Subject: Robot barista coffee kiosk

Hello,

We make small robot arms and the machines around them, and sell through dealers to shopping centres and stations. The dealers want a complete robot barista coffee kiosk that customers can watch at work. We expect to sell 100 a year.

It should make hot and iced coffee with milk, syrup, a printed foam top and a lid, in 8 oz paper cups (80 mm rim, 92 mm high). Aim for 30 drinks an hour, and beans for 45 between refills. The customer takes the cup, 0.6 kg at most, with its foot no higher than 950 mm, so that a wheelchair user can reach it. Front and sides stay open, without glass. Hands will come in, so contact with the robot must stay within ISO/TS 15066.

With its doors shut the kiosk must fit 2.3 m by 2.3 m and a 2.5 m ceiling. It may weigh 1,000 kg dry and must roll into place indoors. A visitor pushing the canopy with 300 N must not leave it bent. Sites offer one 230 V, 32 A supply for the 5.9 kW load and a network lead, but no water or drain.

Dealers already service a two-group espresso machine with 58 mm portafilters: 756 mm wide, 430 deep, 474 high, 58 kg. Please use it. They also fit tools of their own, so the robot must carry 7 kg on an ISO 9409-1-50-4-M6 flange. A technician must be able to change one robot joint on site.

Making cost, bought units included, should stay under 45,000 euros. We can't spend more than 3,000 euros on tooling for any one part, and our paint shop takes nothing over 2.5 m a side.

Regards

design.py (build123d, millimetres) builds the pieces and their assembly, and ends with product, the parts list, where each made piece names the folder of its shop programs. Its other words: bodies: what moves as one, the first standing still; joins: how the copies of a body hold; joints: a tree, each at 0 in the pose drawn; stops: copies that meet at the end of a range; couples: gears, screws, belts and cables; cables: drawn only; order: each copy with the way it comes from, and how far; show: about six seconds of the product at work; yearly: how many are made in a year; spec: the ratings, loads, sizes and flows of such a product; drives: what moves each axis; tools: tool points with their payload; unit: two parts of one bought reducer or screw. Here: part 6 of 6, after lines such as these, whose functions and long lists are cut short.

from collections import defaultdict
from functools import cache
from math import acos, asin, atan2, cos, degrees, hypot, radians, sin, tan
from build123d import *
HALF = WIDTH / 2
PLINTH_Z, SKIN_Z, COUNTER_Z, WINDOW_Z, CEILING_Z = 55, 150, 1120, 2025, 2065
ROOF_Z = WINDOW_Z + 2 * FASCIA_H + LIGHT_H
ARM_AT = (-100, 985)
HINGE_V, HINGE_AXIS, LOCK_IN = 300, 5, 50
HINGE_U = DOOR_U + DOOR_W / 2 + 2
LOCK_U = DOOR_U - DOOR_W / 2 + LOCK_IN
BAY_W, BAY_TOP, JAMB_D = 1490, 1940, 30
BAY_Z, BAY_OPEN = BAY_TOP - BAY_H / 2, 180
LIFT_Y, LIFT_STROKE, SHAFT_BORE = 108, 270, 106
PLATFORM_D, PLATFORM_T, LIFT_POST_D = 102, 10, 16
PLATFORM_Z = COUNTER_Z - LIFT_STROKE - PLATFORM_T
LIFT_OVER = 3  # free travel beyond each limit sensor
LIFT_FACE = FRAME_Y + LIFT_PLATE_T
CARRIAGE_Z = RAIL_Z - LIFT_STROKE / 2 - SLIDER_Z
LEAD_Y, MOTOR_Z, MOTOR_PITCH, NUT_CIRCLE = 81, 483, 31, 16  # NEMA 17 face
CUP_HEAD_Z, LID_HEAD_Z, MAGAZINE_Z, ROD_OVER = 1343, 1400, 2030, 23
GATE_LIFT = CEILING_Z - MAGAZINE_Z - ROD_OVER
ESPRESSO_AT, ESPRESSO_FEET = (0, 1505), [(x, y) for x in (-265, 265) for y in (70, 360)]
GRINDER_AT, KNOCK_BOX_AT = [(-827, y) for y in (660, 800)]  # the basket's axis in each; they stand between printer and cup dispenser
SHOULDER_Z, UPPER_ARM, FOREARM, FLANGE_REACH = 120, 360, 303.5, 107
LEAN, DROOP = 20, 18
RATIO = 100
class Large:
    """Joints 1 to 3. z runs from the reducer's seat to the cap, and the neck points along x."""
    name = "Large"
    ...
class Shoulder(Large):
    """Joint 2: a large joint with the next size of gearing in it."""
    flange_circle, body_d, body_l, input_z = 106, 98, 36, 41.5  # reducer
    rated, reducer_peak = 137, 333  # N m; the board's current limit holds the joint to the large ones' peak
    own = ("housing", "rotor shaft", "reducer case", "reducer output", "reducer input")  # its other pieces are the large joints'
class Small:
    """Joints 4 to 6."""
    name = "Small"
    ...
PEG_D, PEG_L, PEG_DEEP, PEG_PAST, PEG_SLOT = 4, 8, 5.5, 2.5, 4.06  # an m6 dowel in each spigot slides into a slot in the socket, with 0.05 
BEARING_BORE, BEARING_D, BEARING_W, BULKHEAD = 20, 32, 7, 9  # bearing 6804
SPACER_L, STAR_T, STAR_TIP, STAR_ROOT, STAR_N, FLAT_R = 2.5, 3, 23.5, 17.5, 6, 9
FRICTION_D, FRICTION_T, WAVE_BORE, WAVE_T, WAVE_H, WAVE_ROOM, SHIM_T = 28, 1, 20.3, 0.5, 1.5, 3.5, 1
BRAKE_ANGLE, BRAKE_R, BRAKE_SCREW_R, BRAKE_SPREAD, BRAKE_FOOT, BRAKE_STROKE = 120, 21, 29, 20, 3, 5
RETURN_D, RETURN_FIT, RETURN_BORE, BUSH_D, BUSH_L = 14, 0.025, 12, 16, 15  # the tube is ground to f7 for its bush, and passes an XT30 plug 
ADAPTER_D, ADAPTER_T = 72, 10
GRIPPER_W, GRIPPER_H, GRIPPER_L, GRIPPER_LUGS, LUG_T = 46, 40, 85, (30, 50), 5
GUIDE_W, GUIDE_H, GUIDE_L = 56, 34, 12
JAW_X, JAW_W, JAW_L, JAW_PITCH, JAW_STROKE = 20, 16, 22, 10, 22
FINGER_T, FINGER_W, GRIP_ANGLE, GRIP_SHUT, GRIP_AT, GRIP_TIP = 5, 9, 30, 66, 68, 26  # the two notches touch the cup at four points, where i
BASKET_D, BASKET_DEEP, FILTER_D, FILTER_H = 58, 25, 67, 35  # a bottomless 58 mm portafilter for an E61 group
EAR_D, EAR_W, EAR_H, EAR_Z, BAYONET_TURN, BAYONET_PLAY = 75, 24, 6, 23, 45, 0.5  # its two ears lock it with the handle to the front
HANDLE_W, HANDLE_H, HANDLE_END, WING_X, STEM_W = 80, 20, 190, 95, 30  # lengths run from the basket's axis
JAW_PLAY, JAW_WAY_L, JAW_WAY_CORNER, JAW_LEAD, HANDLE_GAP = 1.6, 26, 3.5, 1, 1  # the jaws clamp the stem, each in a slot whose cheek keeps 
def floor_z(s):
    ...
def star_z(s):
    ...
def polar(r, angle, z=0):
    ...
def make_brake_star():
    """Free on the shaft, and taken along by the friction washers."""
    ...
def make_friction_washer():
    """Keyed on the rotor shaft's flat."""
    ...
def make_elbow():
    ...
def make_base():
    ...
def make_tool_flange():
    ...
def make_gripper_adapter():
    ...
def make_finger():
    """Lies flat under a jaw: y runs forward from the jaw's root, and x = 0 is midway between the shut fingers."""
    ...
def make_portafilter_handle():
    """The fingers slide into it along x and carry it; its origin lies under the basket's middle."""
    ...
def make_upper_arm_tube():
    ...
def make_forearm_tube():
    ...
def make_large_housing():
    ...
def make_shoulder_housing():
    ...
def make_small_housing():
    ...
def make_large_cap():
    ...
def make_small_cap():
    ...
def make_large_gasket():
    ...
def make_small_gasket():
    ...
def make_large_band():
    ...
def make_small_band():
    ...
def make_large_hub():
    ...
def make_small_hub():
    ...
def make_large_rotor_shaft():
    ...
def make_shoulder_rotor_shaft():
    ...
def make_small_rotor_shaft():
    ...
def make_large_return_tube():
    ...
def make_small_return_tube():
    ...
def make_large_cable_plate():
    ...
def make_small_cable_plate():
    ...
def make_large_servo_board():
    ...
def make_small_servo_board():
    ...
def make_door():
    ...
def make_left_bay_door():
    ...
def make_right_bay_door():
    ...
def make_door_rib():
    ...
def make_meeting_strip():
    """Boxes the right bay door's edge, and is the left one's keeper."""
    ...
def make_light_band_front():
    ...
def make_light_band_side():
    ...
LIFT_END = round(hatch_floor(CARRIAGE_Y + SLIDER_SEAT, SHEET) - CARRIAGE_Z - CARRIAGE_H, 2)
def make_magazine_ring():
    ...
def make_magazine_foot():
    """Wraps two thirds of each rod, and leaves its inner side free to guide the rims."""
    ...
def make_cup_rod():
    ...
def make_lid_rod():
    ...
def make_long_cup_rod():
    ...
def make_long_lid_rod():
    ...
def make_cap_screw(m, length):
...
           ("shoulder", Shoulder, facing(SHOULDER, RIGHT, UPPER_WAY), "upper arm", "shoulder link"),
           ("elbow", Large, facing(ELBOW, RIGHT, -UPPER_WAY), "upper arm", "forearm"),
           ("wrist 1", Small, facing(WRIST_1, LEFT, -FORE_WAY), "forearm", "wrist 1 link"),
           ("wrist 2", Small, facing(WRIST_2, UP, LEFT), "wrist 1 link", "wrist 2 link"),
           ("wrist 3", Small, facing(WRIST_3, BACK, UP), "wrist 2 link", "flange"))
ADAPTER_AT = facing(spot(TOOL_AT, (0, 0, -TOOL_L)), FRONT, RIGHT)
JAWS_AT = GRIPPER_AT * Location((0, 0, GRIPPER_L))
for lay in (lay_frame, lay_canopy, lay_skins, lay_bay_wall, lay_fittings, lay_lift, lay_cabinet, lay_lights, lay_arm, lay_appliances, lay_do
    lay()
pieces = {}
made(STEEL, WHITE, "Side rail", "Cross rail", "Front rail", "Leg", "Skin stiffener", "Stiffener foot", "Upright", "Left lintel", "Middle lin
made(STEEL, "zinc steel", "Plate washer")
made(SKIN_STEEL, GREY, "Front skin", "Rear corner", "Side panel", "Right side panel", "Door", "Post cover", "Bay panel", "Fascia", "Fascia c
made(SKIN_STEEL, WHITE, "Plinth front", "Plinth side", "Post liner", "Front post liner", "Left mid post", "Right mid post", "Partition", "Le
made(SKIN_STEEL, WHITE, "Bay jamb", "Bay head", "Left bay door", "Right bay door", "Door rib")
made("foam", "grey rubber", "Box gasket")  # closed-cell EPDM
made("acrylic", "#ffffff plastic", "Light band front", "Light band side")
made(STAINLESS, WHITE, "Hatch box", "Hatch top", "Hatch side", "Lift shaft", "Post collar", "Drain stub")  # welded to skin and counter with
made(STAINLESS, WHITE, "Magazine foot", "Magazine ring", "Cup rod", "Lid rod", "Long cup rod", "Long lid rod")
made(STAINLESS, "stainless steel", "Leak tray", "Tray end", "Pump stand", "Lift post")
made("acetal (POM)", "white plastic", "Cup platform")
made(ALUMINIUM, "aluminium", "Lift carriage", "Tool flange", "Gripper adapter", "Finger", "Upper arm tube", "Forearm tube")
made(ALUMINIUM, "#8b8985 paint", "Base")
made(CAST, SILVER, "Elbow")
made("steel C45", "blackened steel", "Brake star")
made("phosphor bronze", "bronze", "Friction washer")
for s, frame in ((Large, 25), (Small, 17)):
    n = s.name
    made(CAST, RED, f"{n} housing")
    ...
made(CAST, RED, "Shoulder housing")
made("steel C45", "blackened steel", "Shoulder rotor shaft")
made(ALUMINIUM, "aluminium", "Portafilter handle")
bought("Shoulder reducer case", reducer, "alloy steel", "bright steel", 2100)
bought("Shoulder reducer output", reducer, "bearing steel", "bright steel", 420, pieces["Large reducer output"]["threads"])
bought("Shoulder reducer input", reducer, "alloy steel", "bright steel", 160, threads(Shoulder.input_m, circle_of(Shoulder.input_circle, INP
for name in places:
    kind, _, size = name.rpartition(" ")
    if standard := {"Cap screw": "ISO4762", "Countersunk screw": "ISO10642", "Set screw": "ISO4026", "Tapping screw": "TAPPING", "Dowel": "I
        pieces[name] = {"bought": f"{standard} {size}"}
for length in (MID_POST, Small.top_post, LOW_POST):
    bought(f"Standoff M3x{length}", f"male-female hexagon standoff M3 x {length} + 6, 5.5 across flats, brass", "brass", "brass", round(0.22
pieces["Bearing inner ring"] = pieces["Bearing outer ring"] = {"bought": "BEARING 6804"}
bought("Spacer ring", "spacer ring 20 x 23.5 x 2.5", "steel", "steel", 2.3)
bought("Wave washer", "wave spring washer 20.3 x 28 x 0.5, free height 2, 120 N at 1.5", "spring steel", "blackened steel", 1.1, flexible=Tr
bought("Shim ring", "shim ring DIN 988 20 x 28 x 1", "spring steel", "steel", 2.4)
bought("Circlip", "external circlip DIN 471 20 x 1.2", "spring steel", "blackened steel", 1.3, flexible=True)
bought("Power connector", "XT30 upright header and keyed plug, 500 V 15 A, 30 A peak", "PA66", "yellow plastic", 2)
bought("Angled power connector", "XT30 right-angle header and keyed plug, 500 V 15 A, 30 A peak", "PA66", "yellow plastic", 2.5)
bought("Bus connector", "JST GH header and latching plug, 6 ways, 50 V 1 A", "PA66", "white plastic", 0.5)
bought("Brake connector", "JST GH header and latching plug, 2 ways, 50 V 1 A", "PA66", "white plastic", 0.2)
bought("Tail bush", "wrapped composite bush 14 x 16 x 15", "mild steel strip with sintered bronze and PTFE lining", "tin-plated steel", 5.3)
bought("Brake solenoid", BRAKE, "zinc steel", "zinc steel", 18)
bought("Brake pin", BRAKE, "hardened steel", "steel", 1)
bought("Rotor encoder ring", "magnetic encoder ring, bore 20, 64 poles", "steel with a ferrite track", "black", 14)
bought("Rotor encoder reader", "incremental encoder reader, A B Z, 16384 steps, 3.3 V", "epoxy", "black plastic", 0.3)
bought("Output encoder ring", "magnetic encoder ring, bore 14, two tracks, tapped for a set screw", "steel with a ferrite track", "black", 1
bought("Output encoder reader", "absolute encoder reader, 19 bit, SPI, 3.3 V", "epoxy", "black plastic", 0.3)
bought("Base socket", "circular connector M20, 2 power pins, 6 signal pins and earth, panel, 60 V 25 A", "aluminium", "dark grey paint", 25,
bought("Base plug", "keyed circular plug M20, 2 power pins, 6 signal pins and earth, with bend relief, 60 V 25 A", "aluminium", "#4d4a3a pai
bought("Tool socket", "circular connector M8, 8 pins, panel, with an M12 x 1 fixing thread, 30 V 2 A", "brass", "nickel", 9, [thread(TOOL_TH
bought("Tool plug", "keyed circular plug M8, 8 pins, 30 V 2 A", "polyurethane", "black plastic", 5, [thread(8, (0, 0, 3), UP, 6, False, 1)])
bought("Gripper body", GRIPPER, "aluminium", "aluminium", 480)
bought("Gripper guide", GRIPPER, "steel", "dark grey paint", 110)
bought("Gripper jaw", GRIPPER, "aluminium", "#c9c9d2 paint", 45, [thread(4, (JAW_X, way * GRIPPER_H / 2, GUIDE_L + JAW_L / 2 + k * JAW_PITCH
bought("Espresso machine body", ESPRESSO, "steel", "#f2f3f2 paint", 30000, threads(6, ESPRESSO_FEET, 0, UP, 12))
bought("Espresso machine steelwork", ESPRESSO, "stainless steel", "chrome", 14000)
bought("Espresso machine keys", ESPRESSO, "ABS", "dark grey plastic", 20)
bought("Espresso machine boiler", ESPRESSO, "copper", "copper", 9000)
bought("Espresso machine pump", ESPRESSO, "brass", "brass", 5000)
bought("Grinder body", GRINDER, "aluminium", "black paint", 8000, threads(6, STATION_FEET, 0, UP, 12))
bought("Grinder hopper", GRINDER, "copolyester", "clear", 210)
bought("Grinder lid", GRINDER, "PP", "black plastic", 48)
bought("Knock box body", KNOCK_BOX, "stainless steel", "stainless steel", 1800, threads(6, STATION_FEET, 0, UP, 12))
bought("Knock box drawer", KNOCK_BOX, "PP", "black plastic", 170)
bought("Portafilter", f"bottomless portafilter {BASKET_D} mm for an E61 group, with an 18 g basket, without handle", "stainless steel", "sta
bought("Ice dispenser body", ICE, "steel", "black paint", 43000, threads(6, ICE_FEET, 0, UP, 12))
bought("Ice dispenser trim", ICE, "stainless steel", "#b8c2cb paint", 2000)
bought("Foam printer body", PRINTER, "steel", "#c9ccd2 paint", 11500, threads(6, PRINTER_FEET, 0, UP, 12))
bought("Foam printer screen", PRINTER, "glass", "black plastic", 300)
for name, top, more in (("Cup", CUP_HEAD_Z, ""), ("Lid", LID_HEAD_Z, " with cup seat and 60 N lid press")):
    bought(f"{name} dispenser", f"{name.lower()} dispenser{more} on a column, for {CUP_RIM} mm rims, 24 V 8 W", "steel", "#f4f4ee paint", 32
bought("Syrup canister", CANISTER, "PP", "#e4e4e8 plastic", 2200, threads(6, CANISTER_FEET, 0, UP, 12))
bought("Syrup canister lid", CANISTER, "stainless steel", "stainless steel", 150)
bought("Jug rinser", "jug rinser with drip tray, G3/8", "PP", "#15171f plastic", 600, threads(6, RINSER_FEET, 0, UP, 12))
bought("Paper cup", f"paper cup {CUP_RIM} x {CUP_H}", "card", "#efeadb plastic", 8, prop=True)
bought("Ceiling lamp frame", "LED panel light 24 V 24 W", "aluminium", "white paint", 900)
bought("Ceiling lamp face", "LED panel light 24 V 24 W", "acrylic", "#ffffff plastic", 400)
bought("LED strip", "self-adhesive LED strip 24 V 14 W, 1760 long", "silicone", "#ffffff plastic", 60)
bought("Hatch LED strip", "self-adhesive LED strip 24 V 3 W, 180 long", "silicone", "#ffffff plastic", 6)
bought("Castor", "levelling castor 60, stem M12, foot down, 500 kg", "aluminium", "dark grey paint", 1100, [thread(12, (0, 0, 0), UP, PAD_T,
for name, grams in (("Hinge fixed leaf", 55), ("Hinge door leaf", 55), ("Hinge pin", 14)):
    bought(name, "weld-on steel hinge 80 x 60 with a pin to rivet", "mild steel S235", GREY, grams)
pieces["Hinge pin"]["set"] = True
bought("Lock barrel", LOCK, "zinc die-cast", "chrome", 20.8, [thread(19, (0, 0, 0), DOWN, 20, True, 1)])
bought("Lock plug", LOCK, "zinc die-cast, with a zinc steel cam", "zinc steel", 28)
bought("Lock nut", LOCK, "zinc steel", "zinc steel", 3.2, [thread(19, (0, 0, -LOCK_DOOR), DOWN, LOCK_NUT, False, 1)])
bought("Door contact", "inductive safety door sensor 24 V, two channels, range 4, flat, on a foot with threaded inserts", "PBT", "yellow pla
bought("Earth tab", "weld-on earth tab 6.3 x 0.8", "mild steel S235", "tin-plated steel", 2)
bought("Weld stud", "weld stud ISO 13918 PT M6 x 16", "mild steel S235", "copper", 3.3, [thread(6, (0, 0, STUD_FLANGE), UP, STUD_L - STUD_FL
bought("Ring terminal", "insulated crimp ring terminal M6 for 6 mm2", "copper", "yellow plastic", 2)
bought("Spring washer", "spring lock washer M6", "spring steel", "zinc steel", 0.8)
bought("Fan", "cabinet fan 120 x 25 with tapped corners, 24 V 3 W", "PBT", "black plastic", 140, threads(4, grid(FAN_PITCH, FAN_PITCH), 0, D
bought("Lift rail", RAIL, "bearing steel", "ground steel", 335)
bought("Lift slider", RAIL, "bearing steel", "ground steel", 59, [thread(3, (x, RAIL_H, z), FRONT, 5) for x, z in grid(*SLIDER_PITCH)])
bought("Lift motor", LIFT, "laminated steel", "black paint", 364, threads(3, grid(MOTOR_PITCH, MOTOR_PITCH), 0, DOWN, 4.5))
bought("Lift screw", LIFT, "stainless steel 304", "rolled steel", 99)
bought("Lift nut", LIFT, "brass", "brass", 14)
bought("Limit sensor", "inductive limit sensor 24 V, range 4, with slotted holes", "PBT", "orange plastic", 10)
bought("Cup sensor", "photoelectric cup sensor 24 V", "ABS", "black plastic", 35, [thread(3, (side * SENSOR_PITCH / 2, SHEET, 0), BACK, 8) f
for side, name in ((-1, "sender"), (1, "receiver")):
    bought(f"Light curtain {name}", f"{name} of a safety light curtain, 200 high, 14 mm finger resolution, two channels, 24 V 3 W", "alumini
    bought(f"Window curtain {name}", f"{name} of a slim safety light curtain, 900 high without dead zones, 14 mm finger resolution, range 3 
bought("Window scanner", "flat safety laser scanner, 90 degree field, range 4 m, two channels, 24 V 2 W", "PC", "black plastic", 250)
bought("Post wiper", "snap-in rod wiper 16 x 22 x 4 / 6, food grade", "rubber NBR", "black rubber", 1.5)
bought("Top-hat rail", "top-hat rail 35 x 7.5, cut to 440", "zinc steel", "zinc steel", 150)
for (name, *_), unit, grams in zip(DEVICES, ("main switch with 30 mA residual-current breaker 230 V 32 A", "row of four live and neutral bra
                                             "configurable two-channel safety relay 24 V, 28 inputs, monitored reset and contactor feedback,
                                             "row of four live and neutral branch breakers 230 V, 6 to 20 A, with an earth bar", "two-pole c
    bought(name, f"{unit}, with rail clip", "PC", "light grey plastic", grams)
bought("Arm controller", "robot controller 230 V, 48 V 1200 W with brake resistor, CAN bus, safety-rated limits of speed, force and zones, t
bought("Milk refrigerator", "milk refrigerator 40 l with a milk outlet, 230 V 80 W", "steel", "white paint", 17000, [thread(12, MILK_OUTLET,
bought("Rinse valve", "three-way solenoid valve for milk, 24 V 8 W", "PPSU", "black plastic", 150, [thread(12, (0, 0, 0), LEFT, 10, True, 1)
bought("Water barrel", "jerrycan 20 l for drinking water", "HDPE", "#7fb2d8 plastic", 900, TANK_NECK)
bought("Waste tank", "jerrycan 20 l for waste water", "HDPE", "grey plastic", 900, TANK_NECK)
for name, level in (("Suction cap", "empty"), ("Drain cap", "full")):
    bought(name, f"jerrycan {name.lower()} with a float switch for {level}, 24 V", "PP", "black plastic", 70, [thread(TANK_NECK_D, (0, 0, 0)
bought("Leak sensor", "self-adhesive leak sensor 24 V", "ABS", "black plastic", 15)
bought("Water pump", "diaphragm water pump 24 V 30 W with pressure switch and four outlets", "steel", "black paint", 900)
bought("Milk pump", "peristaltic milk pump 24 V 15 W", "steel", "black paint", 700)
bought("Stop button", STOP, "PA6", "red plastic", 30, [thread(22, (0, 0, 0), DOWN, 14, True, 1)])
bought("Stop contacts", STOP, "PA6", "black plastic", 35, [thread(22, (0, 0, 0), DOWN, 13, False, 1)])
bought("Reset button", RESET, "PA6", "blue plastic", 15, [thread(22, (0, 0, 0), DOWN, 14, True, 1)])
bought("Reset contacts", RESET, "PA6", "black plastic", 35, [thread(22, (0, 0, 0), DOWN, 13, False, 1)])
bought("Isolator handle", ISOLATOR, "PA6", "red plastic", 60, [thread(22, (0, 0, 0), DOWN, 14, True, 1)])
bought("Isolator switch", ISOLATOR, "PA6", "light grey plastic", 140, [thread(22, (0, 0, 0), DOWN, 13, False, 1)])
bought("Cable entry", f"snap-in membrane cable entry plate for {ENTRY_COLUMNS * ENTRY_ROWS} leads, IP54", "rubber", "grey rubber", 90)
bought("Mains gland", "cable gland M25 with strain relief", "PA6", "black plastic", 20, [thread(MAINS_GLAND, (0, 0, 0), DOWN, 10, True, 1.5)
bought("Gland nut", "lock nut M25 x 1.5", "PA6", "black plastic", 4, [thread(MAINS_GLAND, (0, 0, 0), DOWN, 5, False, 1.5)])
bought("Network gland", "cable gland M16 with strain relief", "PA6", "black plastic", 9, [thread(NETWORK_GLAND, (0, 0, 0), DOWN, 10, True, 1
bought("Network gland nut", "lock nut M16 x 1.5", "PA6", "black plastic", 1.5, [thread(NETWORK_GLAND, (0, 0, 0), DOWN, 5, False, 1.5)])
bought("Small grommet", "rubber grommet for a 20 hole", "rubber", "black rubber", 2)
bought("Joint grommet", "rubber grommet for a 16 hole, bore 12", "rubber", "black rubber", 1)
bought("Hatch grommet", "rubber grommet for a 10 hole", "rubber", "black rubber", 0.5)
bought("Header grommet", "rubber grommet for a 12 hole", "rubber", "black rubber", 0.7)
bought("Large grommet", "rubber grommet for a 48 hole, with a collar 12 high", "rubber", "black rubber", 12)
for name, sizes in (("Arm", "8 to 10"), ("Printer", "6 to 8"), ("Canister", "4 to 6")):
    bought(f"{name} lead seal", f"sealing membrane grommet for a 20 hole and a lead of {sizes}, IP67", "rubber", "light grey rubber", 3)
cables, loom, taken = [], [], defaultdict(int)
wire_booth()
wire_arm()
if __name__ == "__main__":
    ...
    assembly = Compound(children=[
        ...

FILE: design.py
        places["Ceiling lamp face"][0] * make_ceiling_lamp_face(),  # Ceiling lamp face-1
        *[at * make_tapping_screw(3.5, 13) for at in places["Tapping screw 3.5x13"]],  # Tapping screw 3.5x13
        *[at * make_led_strip(LED_L) for at in places["LED strip"]],  # LED strip
        *[at * make_light_band_front() for at in places["Light band front"]],  # Light band front
        *[at * make_light_band_side() for at in places["Light band side"]],  # Light band side
        places["Hatch LED strip"][0] * make_led_strip(HATCH_LED_L),  # Hatch LED strip-1
        *[at * make_large_housing() for at in places["Large housing"]],  # Large housing
        *[at * make_stator(Large) for at in places["Large stator"]],  # Large stator
        *[at * make_windings(Large) for at in places["Large windings"]],  # Large windings
        *[at * make_reducer_case(Large) for at in places["Large reducer case"]],  # Large reducer case
        *[at * make_reducer_output(Large) for at in places["Large reducer output"]],  # Large reducer output
        *[at * make_reducer_input(Large) for at in places["Large reducer input"]],  # Large reducer input
        places["Shoulder housing"][0] * make_shoulder_housing(),  # Shoulder housing-1
        places["Shoulder rotor shaft"][0] * make_shoulder_rotor_shaft(),  # Shoulder rotor shaft-1
        places["Shoulder reducer case"][0] * make_reducer_case(Shoulder),  # Shoulder reducer case-1
        places["Shoulder reducer output"][0] * make_reducer_output(Shoulder),  # Shoulder reducer output-1
        places["Shoulder reducer input"][0] * make_reducer_input(Shoulder),  # Shoulder reducer input-1
        *[at * make_large_rotor_shaft() for at in places["Large rotor shaft"]],  # Large rotor shaft
        *[at * make_rotor(Large) for at in places["Large rotor"]],  # Large rotor
        *[at * make_ring(23.8, BEARING_BORE, BEARING_W) for at in places["Bearing inner ring"]],  # Bearing inner ring
        *[at * make_ring(BEARING_D, 24, BEARING_W) for at in places["Bearing outer ring"]],  # Bearing outer ring
        *[at * make_ring(BUSH_D + 0.04, RETURN_D + 0.03, BUSH_L) for at in places["Tail bush"]],  # Tail bush
        *[at * make_cap_screw(3, 16) for at in places["Cap screw M3x16"]],  # Cap screw M3x16
        *[at * make_large_hub() for at in places["Large hub"]],  # Large hub
        *[at * make_large_return_tube() for at in places["Large return tube"]],  # Large return tube
        *[at * make_o_ring(Large) for at in places["Large O-ring"]],  # Large O-ring
        *[at * make_cap_screw(4, 10) for at in places["Cap screw M4x10"]],  # Cap screw M4x10
        *[at * make_ring(23.5, BEARING_BORE + 0.05, SPACER_L) for at in places["Spacer ring"]],  # Spacer ring
        *[at * make_brake_star() for at in places["Brake star"]],  # Brake star
        *[at * make_friction_washer() for at in places["Friction washer"]],  # Friction washer
        *[at * make_wave_washer() for at in places["Wave washer"]],  # Wave washer
        *[at * make_ring(FRICTION_D, BEARING_BORE + 0.1, SHIM_T) for at in places["Shim ring"]],  # Shim ring
        *[at * make_circlip() for at in places["Circlip"]],  # Circlip
        *[at * make_dowel(PEG_D, PEG_L) for at in places["Dowel 4x8"]],  # Dowel 4x8
        *[at * make_rotor_encoder_ring() for at in places["Rotor encoder ring"]],  # Rotor encoder ring
        *[at * make_brake_solenoid() for at in places["Brake solenoid"]],  # Brake solenoid
        *[at * make_brake_pin() for at in places["Brake pin"]],  # Brake pin
        *[at * make_cap_screw(2.5, 8) for at in places["Cap screw M2.5x8"]],  # Cap screw M2.5x8
        *[at * make_standoff(20) for at in places["Standoff M3x20"]],  # Standoff M3x20
        *[at * make_large_servo_board() for at in places["Large servo board"]],  # Large servo board
        *[at * make_encoder_reader() for at in places["Rotor encoder reader"]],  # Rotor encoder reader
        *[at * make_encoder_reader() for at in places["Output encoder reader"]],  # Output encoder reader
        *[at * make_angled_power_connector() for at in places["Angled power connector"]],  # Angled power connector
        *[at * make_power_connector() for at in places["Power connector"]],  # Power connector
        *[at * make_signal_connector(6) for at in places["Bus connector"]],  # Bus connector
        *[at * make_signal_connector(2) for at in places["Brake connector"]],  # Brake connector
        *[at * make_motor_connector(Large) for at in places["Large motor connector"]],  # Large motor connector
        *[at * make_motor_connector(Small) for at in places["Small motor connector"]],  # Small motor connector
        *[at * make_standoff(12) for at in places["Standoff M3x12"]],  # Standoff M3x12
        *[at * make_standoff(10) for at in places["Standoff M3x10"]],  # Standoff M3x10
        *[at * make_output_encoder_ring() for at in places["Output encoder ring"]],  # Output encoder ring
        *[at * make_set_screw(2, 6) for at in places["Set screw M2x6"]],  # Set screw M2x6
        *[at * make_large_cable_plate() for at in places["Large cable plate"]],  # Large cable plate
        *[at * make_large_gasket() for at in places["Large gasket"]],  # Large gasket
        *[at * make_large_cap() for at in places["Large cap"]],  # Large cap
        *[at * make_small_housing() for at in places["Small housing"]],  # Small housing
        *[at * make_stator(Small) for at in places["Small stator"]],  # Small stator
        *[at * make_windings(Small) for at in places["Small windings"]],  # Small windings
        *[at * make_reducer_case(Small) for at in places["Small reducer case"]],  # Small reducer case
        *[at * make_reducer_output(Small) for at in places["Small reducer output"]],  # Small reducer output
        *[at * make_reducer_input(Small) for at in places["Small reducer input"]],  # Small reducer input
        *[at * make_small_rotor_shaft() for at in places["Small rotor shaft"]],  # Small rotor shaft
        *[at * make_rotor(Small) for at in places["Small rotor"]],  # Small rotor
        *[at * make_cap_screw(2.5, 25) for at in places["Cap screw M2.5x25"]],  # Cap screw M2.5x25
        *[at * make_small_hub() for at in places["Small hub"]],  # Small hub
        *[at * make_small_return_tube() for at in places["Small return tube"]],  # Small return tube
        *[at * make_o_ring(Small) for at in places["Small O-ring"]],  # Small O-ring
        *[at * make_small_servo_board() for at in places["Small servo board"]],  # Small servo board
        *[at * make_small_cable_plate() for at in places["Small cable plate"]],  # Small cable plate
        *[at * make_small_gasket() for at in places["Small gasket"]],  # Small gasket
        *[at * make_small_cap() for at in places["Small cap"]],  # Small cap
        places["Upper arm tube"][0] * make_upper_arm_tube(),  # Upper arm tube-1
        *[at * make_countersunk_screw(4, 12) for at in places["Countersunk screw M4x12"]],  # Countersunk screw M4x12
        *[at * make_large_band() for at in places["Large band"]],  # Large band
        places["Base"][0] * make_base(),  # Base-1
        places["Elbow"][0] * make_elbow(),  # Elbow-1
        places["Forearm tube"][0] * make_forearm_tube(),  # Forearm tube-1
        *[at * make_small_band() for at in places["Small band"]],  # Small band
        places["Tool flange"][0] * make_tool_flange(),  # Tool flange-1
        places["Tool socket"][0] * make_tool_socket(),  # Tool socket-1
        places["Base socket"][0] * make_base_socket(),  # Base socket-1
        *[at * make_dowel(6, 20) for at in places["Dowel 6x20"]],  # Dowel 6x20
        *[at * make_cap_screw(8, 25) for at in places["Cap screw M8x25"]],  # Cap screw M8x25
        places["Base plug"][0] * make_base_plug(),  # Base plug-1
        places["Gripper adapter"][0] * make_gripper_adapter(),  # Gripper adapter-1
        places["Dowel 6x18"][0] * make_dowel(6, 18),  # Dowel 6x18-1
        *[at * make_cap_screw(6, 10) for at in places["Cap screw M6x10"]],  # Cap screw M6x10
        *[at * make_gripper_jaw() for at in places["Gripper jaw"]],  # Gripper jaw
        places["Gripper body"][0] * make_gripper_body(),  # Gripper body-1
        places["Gripper guide"][0] * make_gripper_guide(),  # Gripper guide-1
        *[at * make_finger() for at in places["Finger"]],  # Finger

        places["Tool plug"][0] * make_tool_plug(),  # Tool plug-1
        *[at * make_dispenser("Cup", CUP_HEAD_Z - COUNTER_Z) for at in places["Cup dispenser"]],  # Cup dispenser
        *[at * make_cap_screw(6, 12) for at in places["Cap screw M6x12"]],  # Cap screw M6x12
        *[at * make_magazine_ring() for at in places["Magazine ring"]],  # Magazine ring
        *[at * make_magazine_foot() for at in places["Magazine foot"]],  # Magazine foot
        *[at * make_cap_screw(4, 16) for at in places["Cap screw M4x16"]],  # Cap screw M4x16
        *[at * make_cup_rod() for at in places["Cup rod"]],  # Cup rod
        *[at * make_dispenser("Lid", LID_HEAD_Z - COUNTER_Z) for at in places["Lid dispenser"]],  # Lid dispenser
        *[at * make_lid_rod() for at in places["Lid rod"]],  # Lid rod
        *[at * make_long_cup_rod() for at in places["Long cup rod"]],  # Long cup rod
        *[at * make_long_lid_rod() for at in places["Long lid rod"]],  # Long lid rod
        places["Espresso machine body"][0] * make_espresso_body(),  # Espresso machine body-1
        places["Espresso machine steelwork"][0] * make_espresso_steelwork(),  # Espresso machine steelwork-1
        places["Espresso machine keys"][0] * make_espresso_keys(),  # Espresso machine keys-1
        places["Espresso machine boiler"][0] * make_espresso_boiler(),  # Espresso machine boiler-1
        places["Espresso machine pump"][0] * make_espresso_pump(),  # Espresso machine pump-1
        places["Grinder body"][0] * make_grinder_body(),  # Grinder body-1
        places["Grinder hopper"][0] * make_grinder_hopper(),  # Grinder hopper-1
        places["Grinder lid"][0] * make_grinder_lid(),  # Grinder lid-1
        places["Knock box body"][0] * make_knock_box_body(),  # Knock box body-1
        places["Knock box drawer"][0] * make_knock_box_drawer(),  # Knock box drawer-1
        places["Portafilter"][0] * make_portafilter(),  # Portafilter-1
        places["Portafilter handle"][0] * make_portafilter_handle(),  # Portafilter handle-1
        places["Cap screw M8x60"][0] * make_cap_screw(8, 60),  # Cap screw M8x60-1
        places["Ice dispenser body"][0] * make_ice_dispenser_body(),  # Ice dispenser body-1
        places["Ice dispenser trim"][0] * make_ice_dispenser_trim(),  # Ice dispenser trim-1
        places["Foam printer body"][0] * make_printer_body(),  # Foam printer body-1
        places["Foam printer screen"][0] * make_printer_screen(),  # Foam printer screen-1
        places["Syrup canister"][0] * make_canister(),  # Syrup canister-1
        places["Syrup canister lid"][0] * make_canister_lid(),  # Syrup canister lid-1
        places["Jug rinser"][0] * make_jug_rinser(),  # Jug rinser-1
        places["Paper cup"][0] * make_paper_cup(),  # Paper cup-1
        *[at * make_door() for at in places["Door"]],  # Door
        places["Left bay door"][0] * make_left_bay_door(),  # Left bay door-1
        places["Right bay door"][0] * make_right_bay_door(),  # Right bay door-1
        *[at * make_door_rib() for at in places["Door rib"]],  # Door rib
        places["Meeting strip"][0] * make_meeting_strip(),  # Meeting strip-1
        *[at * make_hinge_door_leaf() for at in places["Hinge door leaf"]],  # Hinge door leaf
        *[at * make_lock_barrel() for at in places["Lock barrel"]],  # Lock barrel
        *[at * make_lock_nut() for at in places["Lock nut"]],  # Lock nut
        *[at * make_lock_plug() for at in places["Lock plug"]],  # Lock plug
        *[at * make_hinge_pin() for at in places["Hinge pin"]],  # Hinge pin
    ])

RANGES = {"base": (-360, 360), "shoulder": (-175 - LEAN, 175 - LEAN), "elbow": (-175 - (90 - LEAN + DROOP), 175 - (90 - LEAN + DROOP)), "wrist 1": (-175 + DROOP, 175 + DROOP), "wrist 2": (-360, 360), "wrist 3": (-360, 360)}
# The ranges are the arm's own. The wrist meets the shoulder in the elbow's last 5 degrees, and the booth is within reach; the controller's zones keep the arm off both.
joints, couples, drives, stops = [], [], [], []
for k, (joint, s, at, held, driven) in enumerate(MODULES):
    carried = k < 2  # the first two housings ride on their own output
    axis = list(RIGHT) if joint == "wrist 1" else heading(at)
    sense = (1 if carried else -1) * (-1 if joint == "wrist 1" else 1)
    joints.append({"name": joint, "type": "hinge", "on": driven if carried else held, "moves": held if carried else driven, "at": spot(at), "axis": axis, "range": RANGES[joint]})
    joints.append({"name": f"{joint} rotor", "type": "hinge", "on": held, "moves": f"{joint} rotor", "at": spot(at), "axis": heading(at)})
    joints.append({"name": f"{joint} clutch", "type": "hinge", "on": f"{joint} rotor", "moves": f"{joint} star", "at": spot(at, (0, 0, star_z(s))), "axis": heading(at), "holds_by": [f"Friction washer-{2 * k + 2}", f"Brake star-{k + 1}"]})
    pin, solenoid = f"Brake pin-{k + 1}", f"Brake solenoid-{k + 1}"
    joints.append({"name": f"{joint} brake", "type": "slide", "on": held, "moves": f"{joint} brake", "at": spot(at, polar(BRAKE_R, BRAKE_ANGLE, floor_z(s))), "axis": heading(at, DOWN), "range": [0, BRAKE_STROKE], "holds_by": [pin, solenoid]})
    stops += [{"joint": f"{joint} brake", "at": 0, "between": [pin, solenoid]}, {"joint": f"{joint} brake", "at": BRAKE_STROKE, "between": [pin, built[joint, "housing"]]}]
    couples.append({"follows": f"{joint} rotor", "drive": joint, "ratio": sense * RATIO, "between": [built[joint, "reducer input"], built[joint, "reducer output"]], "unit": True})
    drives.append({"joint": joint, "by": [built[joint, "stator"], built[joint, "rotor"]], "rated": s.rated, "peak": s.peak, "speed": 180, "brake": True})
for k, (name, at) in enumerate(SIDES.items()):
    joints.append({"name": f"{name} door", "type": "hinge", "on": "booth", "moves": f"{name} door", "at": spot(at, (HINGE_U, 0, HINGE_AXIS)), "axis": heading(at, BACK), "range": [0, 180], "after": {f"{name} lock": 90}, "holds_by": "hand"})
    joints.append({"name": f"{name} lock", "type": "hinge", "on": f"{name} door", "moves": f"{name} lock", "at": spot(at, (LOCK_U, 0, 0)), "axis": heading(at), "range": [0, 90], "holds_by": [f"Lock plug-{k + 1}", f"Lock barrel-{k + 1}"]})
    stops.append({"joint": f"{name} door", "at": 0, "between": [f"Door-{k + 1}", f"Door keeper-{k + 1}"]})
for k, (side, name), keeper in zip((4, 5), BAY_NAMES.items(), ("Meeting strip-1", "Door keeper-4")):
    at, lock, shut, locked = BAYS[side], places["Lock barrel"][k - 1], -BAY_OPEN * (side < 0), -90 * (side < 0)
    joints.append({"name": f"{name} door", "type": "hinge", "on": "booth", "moves": f"{name} door", "at": spot(at * BAY_PIVOT), "axis": heading(at, BACK), "range": [shut, shut + BAY_OPEN], "after": {f"{name} lock": locked + 90}, "holds_by": "hand"})
    joints.append({"name": f"{name} lock", "type": "hinge", "on": f"{name} door", "moves": f"{name} lock", "at": spot(lock), "axis": heading(lock), "range": [locked, locked + 90], "holds_by": [f"Lock plug-{k}", f"Lock barrel-{k}"]})
    stops.append({"joint": f"{name} door", "at": shut, "between": [f"{name.capitalize()} door-1", keeper]})
for body, gate, dispenser, at in gates:
    joints.append({"name": body, "type": "slide", "on": "booth", "moves": body, "at": at, "axis": UP, "range": [0, GATE_LIFT], "holds_by": "hand"})
    stops += [{"joint": body, "at": 0, "between": [gate, dispenser]}, {"joint": body, "at": GATE_LIFT, "between": [gate, "Ceiling-1"]}]

WRIST_SIDE, WRIST_DROP = WRIST_2.X - ARM_AT[0], WRIST_1.Z - WRIST_3.Z
HAND_L, FINGER_DROP = FLANGE_REACH + ADAPTER_T + GRIPPER_L + GUIDE_L, (GRIPPER_H + FINGER_T) / 2  # from the last two axes to the fingers' root and middle plane


def pose(x, y, z, turn, ahead, roll=0):
    """The six axes that bring the point so far ahead of the fingers' root to x, y, and z above the counter; the hand is level, and turned so far from the front."""
    x, y, _ = Vector(x, y) - Vector(ARM_AT) + Vector(polar(HAND_L + ahead, turn + 90))
    aside = asin(WRIST_SIDE / hypot(x, y))
    out, up = hypot(x, y) * cos(aside), z + FINGER_DROP * cos(radians(roll)) + WRIST_DROP - SHOULDER_Z
    bent = acos((out ** 2 + up ** 2 - UPPER_ARM ** 2 - FOREARM ** 2) / (2 * UPPER_ARM * FOREARM))
    lean = atan2(out, up) - atan2(FOREARM * sin(bent), UPPER_ARM + FOREARM * cos(bent))
    base, shoulder, elbow = degrees(atan2(x, -y) - aside) % -360, degrees(lean) - LEAN, degrees(bent) - (90 - LEAN + DROOP)
    return tuple(round(angle, 2) for angle in (base, shoulder, elbow, -shoulder - elbow, turn - base, roll))


def off(station, up=0, turn=0, back=0):
    return [value + more for value, more in zip(station, (0, 0, up, turn, back))]


def guided(start, end, grip, seconds, lift=0):
    """A straight move, or a turn about what the hand holds, in short steps."""
    return [(pose(*(a + (b - a) * (k + 1) / PATH_STEPS for a, b in zip(start, end))), grip, lift, seconds / PATH_STEPS, True) for k in range(PATH_STEPS)]


# Taught poses of the six axes. Shoulder, elbow and wrist 1 add up to nothing, so cup and portafilter stay upright; the hand rolls only while it is empty, and over the knock box.
CUP_GRIP, CUP_HELD = 2.7, 65  # each jaw's opening on the cup, and how far above its foot it is held
HANDLE_GRIP = STEM_W / 2 - (JAW_X - JAW_W / 2)
HANDLE_FREE, HANDLE_REACH, HANDLE_HELD = HANDLE_GRIP + JAW_PLAY / 2, HANDLE_END + HANDLE_GAP, HANDLE_H / 2
SLIDE_OFF, CARRY_OUT, STAND_OVER, STAND_UNDER, PATH_STEPS = 100, 200, 50, BELL_DEEP + 10, 8
HOME, TURN_IN, TUCKED_LEFT = (0, 0, 0, 0, 0, 0), (-87, -24, 55, -31, 7, 60), (-35, -26, 32, -6, -70, 0)
BEFORE_CUP, AT_CUP, CUP_OUT = (-114, -12.5, 53.5, -41, 24, 0), (-104.8, 7.1, 26.7, -33.8, 14.8, 0), (-138, -22, 64, -42, 48, 0)
TUCKED_REAR, TUCKED_FRONT, BEFORE_GROUP = (-208, -38, 39.5, -1.5, 73, 0), (-70, -38, 39.5, -1.5, 73, 0), (-219, -35, 39.5, -4.5, 49, 0)
AT_LIFT, BACK_FROM_LIFT = (-2.8, 38.1, -35.2, -2.9, 2.8, 0), (-3.5, 18.5, 1, -19.5, 3.5, 0)
# Stations: x, y, z, turn, ahead. The cup comes under the right group from the left, beside the portafilter's handle.
GROUP_AT, CUP_Z = (ESPRESSO_AT[0] + GROUP_X, ESPRESSO_AT[1] + GROUP_Y), DRIP_TRAY_Z + 1 + CUP_HELD
UNDER_GROUP, UNDER_SPOUT = (*GROUP_AT, CUP_Z, -240, GRIP_AT), (ESPRESSO_AT[0], GROUP_AT[1], CUP_Z, -180, GRIP_AT)
IN_GRINDER, LOCKED = (*GRINDER_AT, GRINDER_REST + HANDLE_HELD, -90, HANDLE_REACH), (*GROUP_AT, LOCKED_Z + HANDLE_HELD, -180, HANDLE_REACH)
UNLOCKED, BELOW_GROUP = off(LOCKED, turn=-BAYONET_TURN), off(LOCKED, -STAND_UNDER, -BAYONET_TURN)
ON_SCRAPER = (*KNOCK_BOX_AT, KNOCK_BOX_H + FILTER_H - HANDLE_HELD, -90, HANDLE_REACH)
BEFORE_GRINDER, BEFORE_SCRAPER, BEFORE_BELL = (pose(*off(station, back=CARRY_OUT)) for station in (IN_GRINDER, off(ON_SCRAPER, STAND_OVER), BELOW_GROUP))
OVER_SCRAPER, TIPPED = pose(*off(ON_SCRAPER, STAND_OVER)), pose(*off(ON_SCRAPER, STAND_OVER + 2 * FINGER_DROP), 180)


def take_handle(station, seconds):
    clear = off(station, back=SLIDE_OFF)
    return [(pose(*off(clear, STAND_OVER)), HANDLE_FREE, 0, seconds), (pose(*clear), HANDLE_FREE, 0, 0.1), *guided(clear, station, HANDLE_FREE, 0.2), (pose(*station), HANDLE_GRIP, 0, 0.1)]


def leave_handle(station):
    clear = off(station, back=SLIDE_OFF)
    return [(pose(*station), HANDLE_FREE, 0, 0.1), *guided(station, clear, HANDLE_FREE, 0.2), (pose(*off(clear, STAND_OVER)), HANDLE_FREE, 0, 0.1)]


def carry(*stages):
    return [(arm, HANDLE_GRIP, 0, seconds) for arm, seconds in stages]


# The grinder has dosed and tamped: the portafilter is drawn out of it, raised into the right group and locked.
LOAD = [(BEFORE_GRINDER, HANDLE_FREE, 0, 0.4), *take_handle(IN_GRINDER, 0.2), *guided(IN_GRINDER, off(IN_GRINDER, back=SLIDE_OFF), HANDLE_GRIP, 0.2),
        *carry((BEFORE_GRINDER, 0.2), (TUCKED_LEFT, 0.2), (BEFORE_BELL, 0.7), (pose(*BELOW_GROUP), 0.3), (pose(*UNLOCKED), 0.1)),
        *guided(UNLOCKED, LOCKED, HANDLE_GRIP, 0.8), *leave_handle(LOCKED)]
# A cup is taken from the dispenser, held under the group head and the milk spout, and set on the lift.
POUR = [(TURN_IN, JAW_STROKE, 0, 1.1), (BEFORE_CUP, JAW_STROKE, 0, 0.4), (AT_CUP, JAW_STROKE, 0, 0.3), (AT_CUP, CUP_GRIP, 20, 0.3), (CUP_OUT, CUP_GRIP, 40, 0.3),
        (TUCKED_REAR, CUP_GRIP, 75, 0.5), (BEFORE_GROUP, CUP_GRIP, 95, 0.3), (pose(*UNDER_SPOUT), CUP_GRIP, 115, 0.3), *guided(UNDER_SPOUT, UNDER_GROUP, CUP_GRIP, 0.6, 115), (pose(*UNDER_GROUP), CUP_GRIP, 135, 0.3),
        *guided(UNDER_GROUP, UNDER_SPOUT, CUP_GRIP, 0.6, 135), (pose(*UNDER_SPOUT), CUP_GRIP, 150, 0.2), (BEFORE_GROUP, CUP_GRIP, 170, 0.3), (TUCKED_REAR, CUP_GRIP, 200, 0.4),
        (TUCKED_FRONT, CUP_GRIP, LIFT_STROKE, 1.1), (AT_LIFT, CUP_GRIP, LIFT_STROKE, 0.8), (AT_LIFT, JAW_STROKE, LIFT_STROKE, 0.3), (BACK_FROM_LIFT, JAW_STROKE, LIFT_STROKE, 0.3), (TUCKED_FRONT, HANDLE_FREE, 135, 1.7)]
# The portafilter is unlocked, turned over on the knock box's scraper, and laid back in the grinder.
CLEAN = [*take_handle(LOCKED, 1.7), *guided(LOCKED, UNLOCKED, HANDLE_GRIP, 0.8),
         *carry((pose(*BELOW_GROUP), 0.1), (BEFORE_BELL, 0.3), (TUCKED_LEFT, 0.7), (BEFORE_SCRAPER, 0.3), (OVER_SCRAPER, 0.2),
                (TIPPED, 1), (pose(*ON_SCRAPER, 180), 0.3), (TIPPED, 0.2), (OVER_SCRAPER, 1), (BEFORE_SCRAPER, 0.2),
                (BEFORE_GRINDER, 0.4), (pose(*off(IN_GRINDER, back=SLIDE_OFF)), 0.2)),
         *guided(off(IN_GRINDER, back=SLIDE_OFF), IN_GRINDER, HANDLE_GRIP, 0.2), *leave_handle(IN_GRINDER)]
SERVICE = [*LOAD, *POUR, *CLEAN, (BEFORE_GRINDER, HANDLE_FREE, 0, 0.2), (HOME, JAW_STROKE, 0, 0.4)]

product = {
    "name": "Robot barista coffee kiosk",
    "yearly": 100,
    "pieces": pieces,
    "bodies": dict(bodies),
    "joins": joins,
    "joints": joints + [
        {"name": "grip", "type": "slide", "on": "flange", "moves": "right jaw", "at": spot(JAWS_AT), "axis": RIGHT, "range": [0, JAW_STROKE]},
        {"name": "left jaw", "type": "slide", "on": "flange", "moves": "left jaw", "at": spot(JAWS_AT), "axis": LEFT, "range": [0, JAW_STROKE]},
        {"name": "lift", "type": "slide", "on": "booth", "moves": "lift", "at": [0, LIFT_FACE, CARRIAGE_Z], "axis": UP, "range": [-LIFT_OVER, LIFT_END]},
        {"name": "lift screw", "type": "hinge", "on": "booth", "moves": "lift screw", "at": [0, LEAD_Y, MOTOR_Z], "axis": UP},
    ],
    # The lift's sensors stop it level with the sill and level with the counter; these pieces meet only 3 beyond them
    "stops": stops + [{"joint": "lift", "at": -LIFT_OVER, "between": ["Cup platform-1", "Post collar-1"]}, {"joint": "lift", "at": LIFT_END, "between": ["Lift carriage-1", "Hatch box-1"]}],
    "couples": couples + [
        {"follows": "left jaw", "drive": "grip", "ratio": 1, "between": ["Gripper jaw-2", "Gripper jaw-1"], "unit": True},
        {"follows": "lift screw", "drive": "lift", "ratio": -360 / 8, "between": ["Lift screw-1", "Lift nut-1"], "unit": True},
    ],
    "drives": drives + [
        {"joint": "grip", "by": ["Gripper guide-1", "Gripper jaw-1"], "rated": 50, "peak": 50, "speed": 75, "brake": False},
        {"joint": "lift", "by": ["Lift motor-1", "Lift screw-1"], "rated": 70, "peak": 70, "speed": 80, "brake": False},
    ],
    "tools": [{"on": "Tool flange-1", "at": spot(ADAPTER_AT), "payload_kg": 7}, {"on": "Cup platform-1", "at": [0, LIFT_Y, PLATFORM_Z + PLATFORM_T], "payload_kg": 0.6}],
    "cables": cables,
    "order": steps,
    "show": [{"move": {"left bay door": -BAY_OPEN}, "seconds": 0.7}, {"move": {"left bay lock": -90}, "seconds": 0.2}]
    + [{"move": {**dict(zip(RANGES, arm)), "grip": grip, "lift": lift}, "seconds": seconds, "steady": any(steady)} for arm, grip, lift, seconds, *steady in SERVICE],
    "spec": {"grams": 700000, "size": [HALF + BAY_W, None, ROOF_Z], "volts": 230, "watts": 5900, "hot": {"Espresso machine boiler-1": 125}},
}
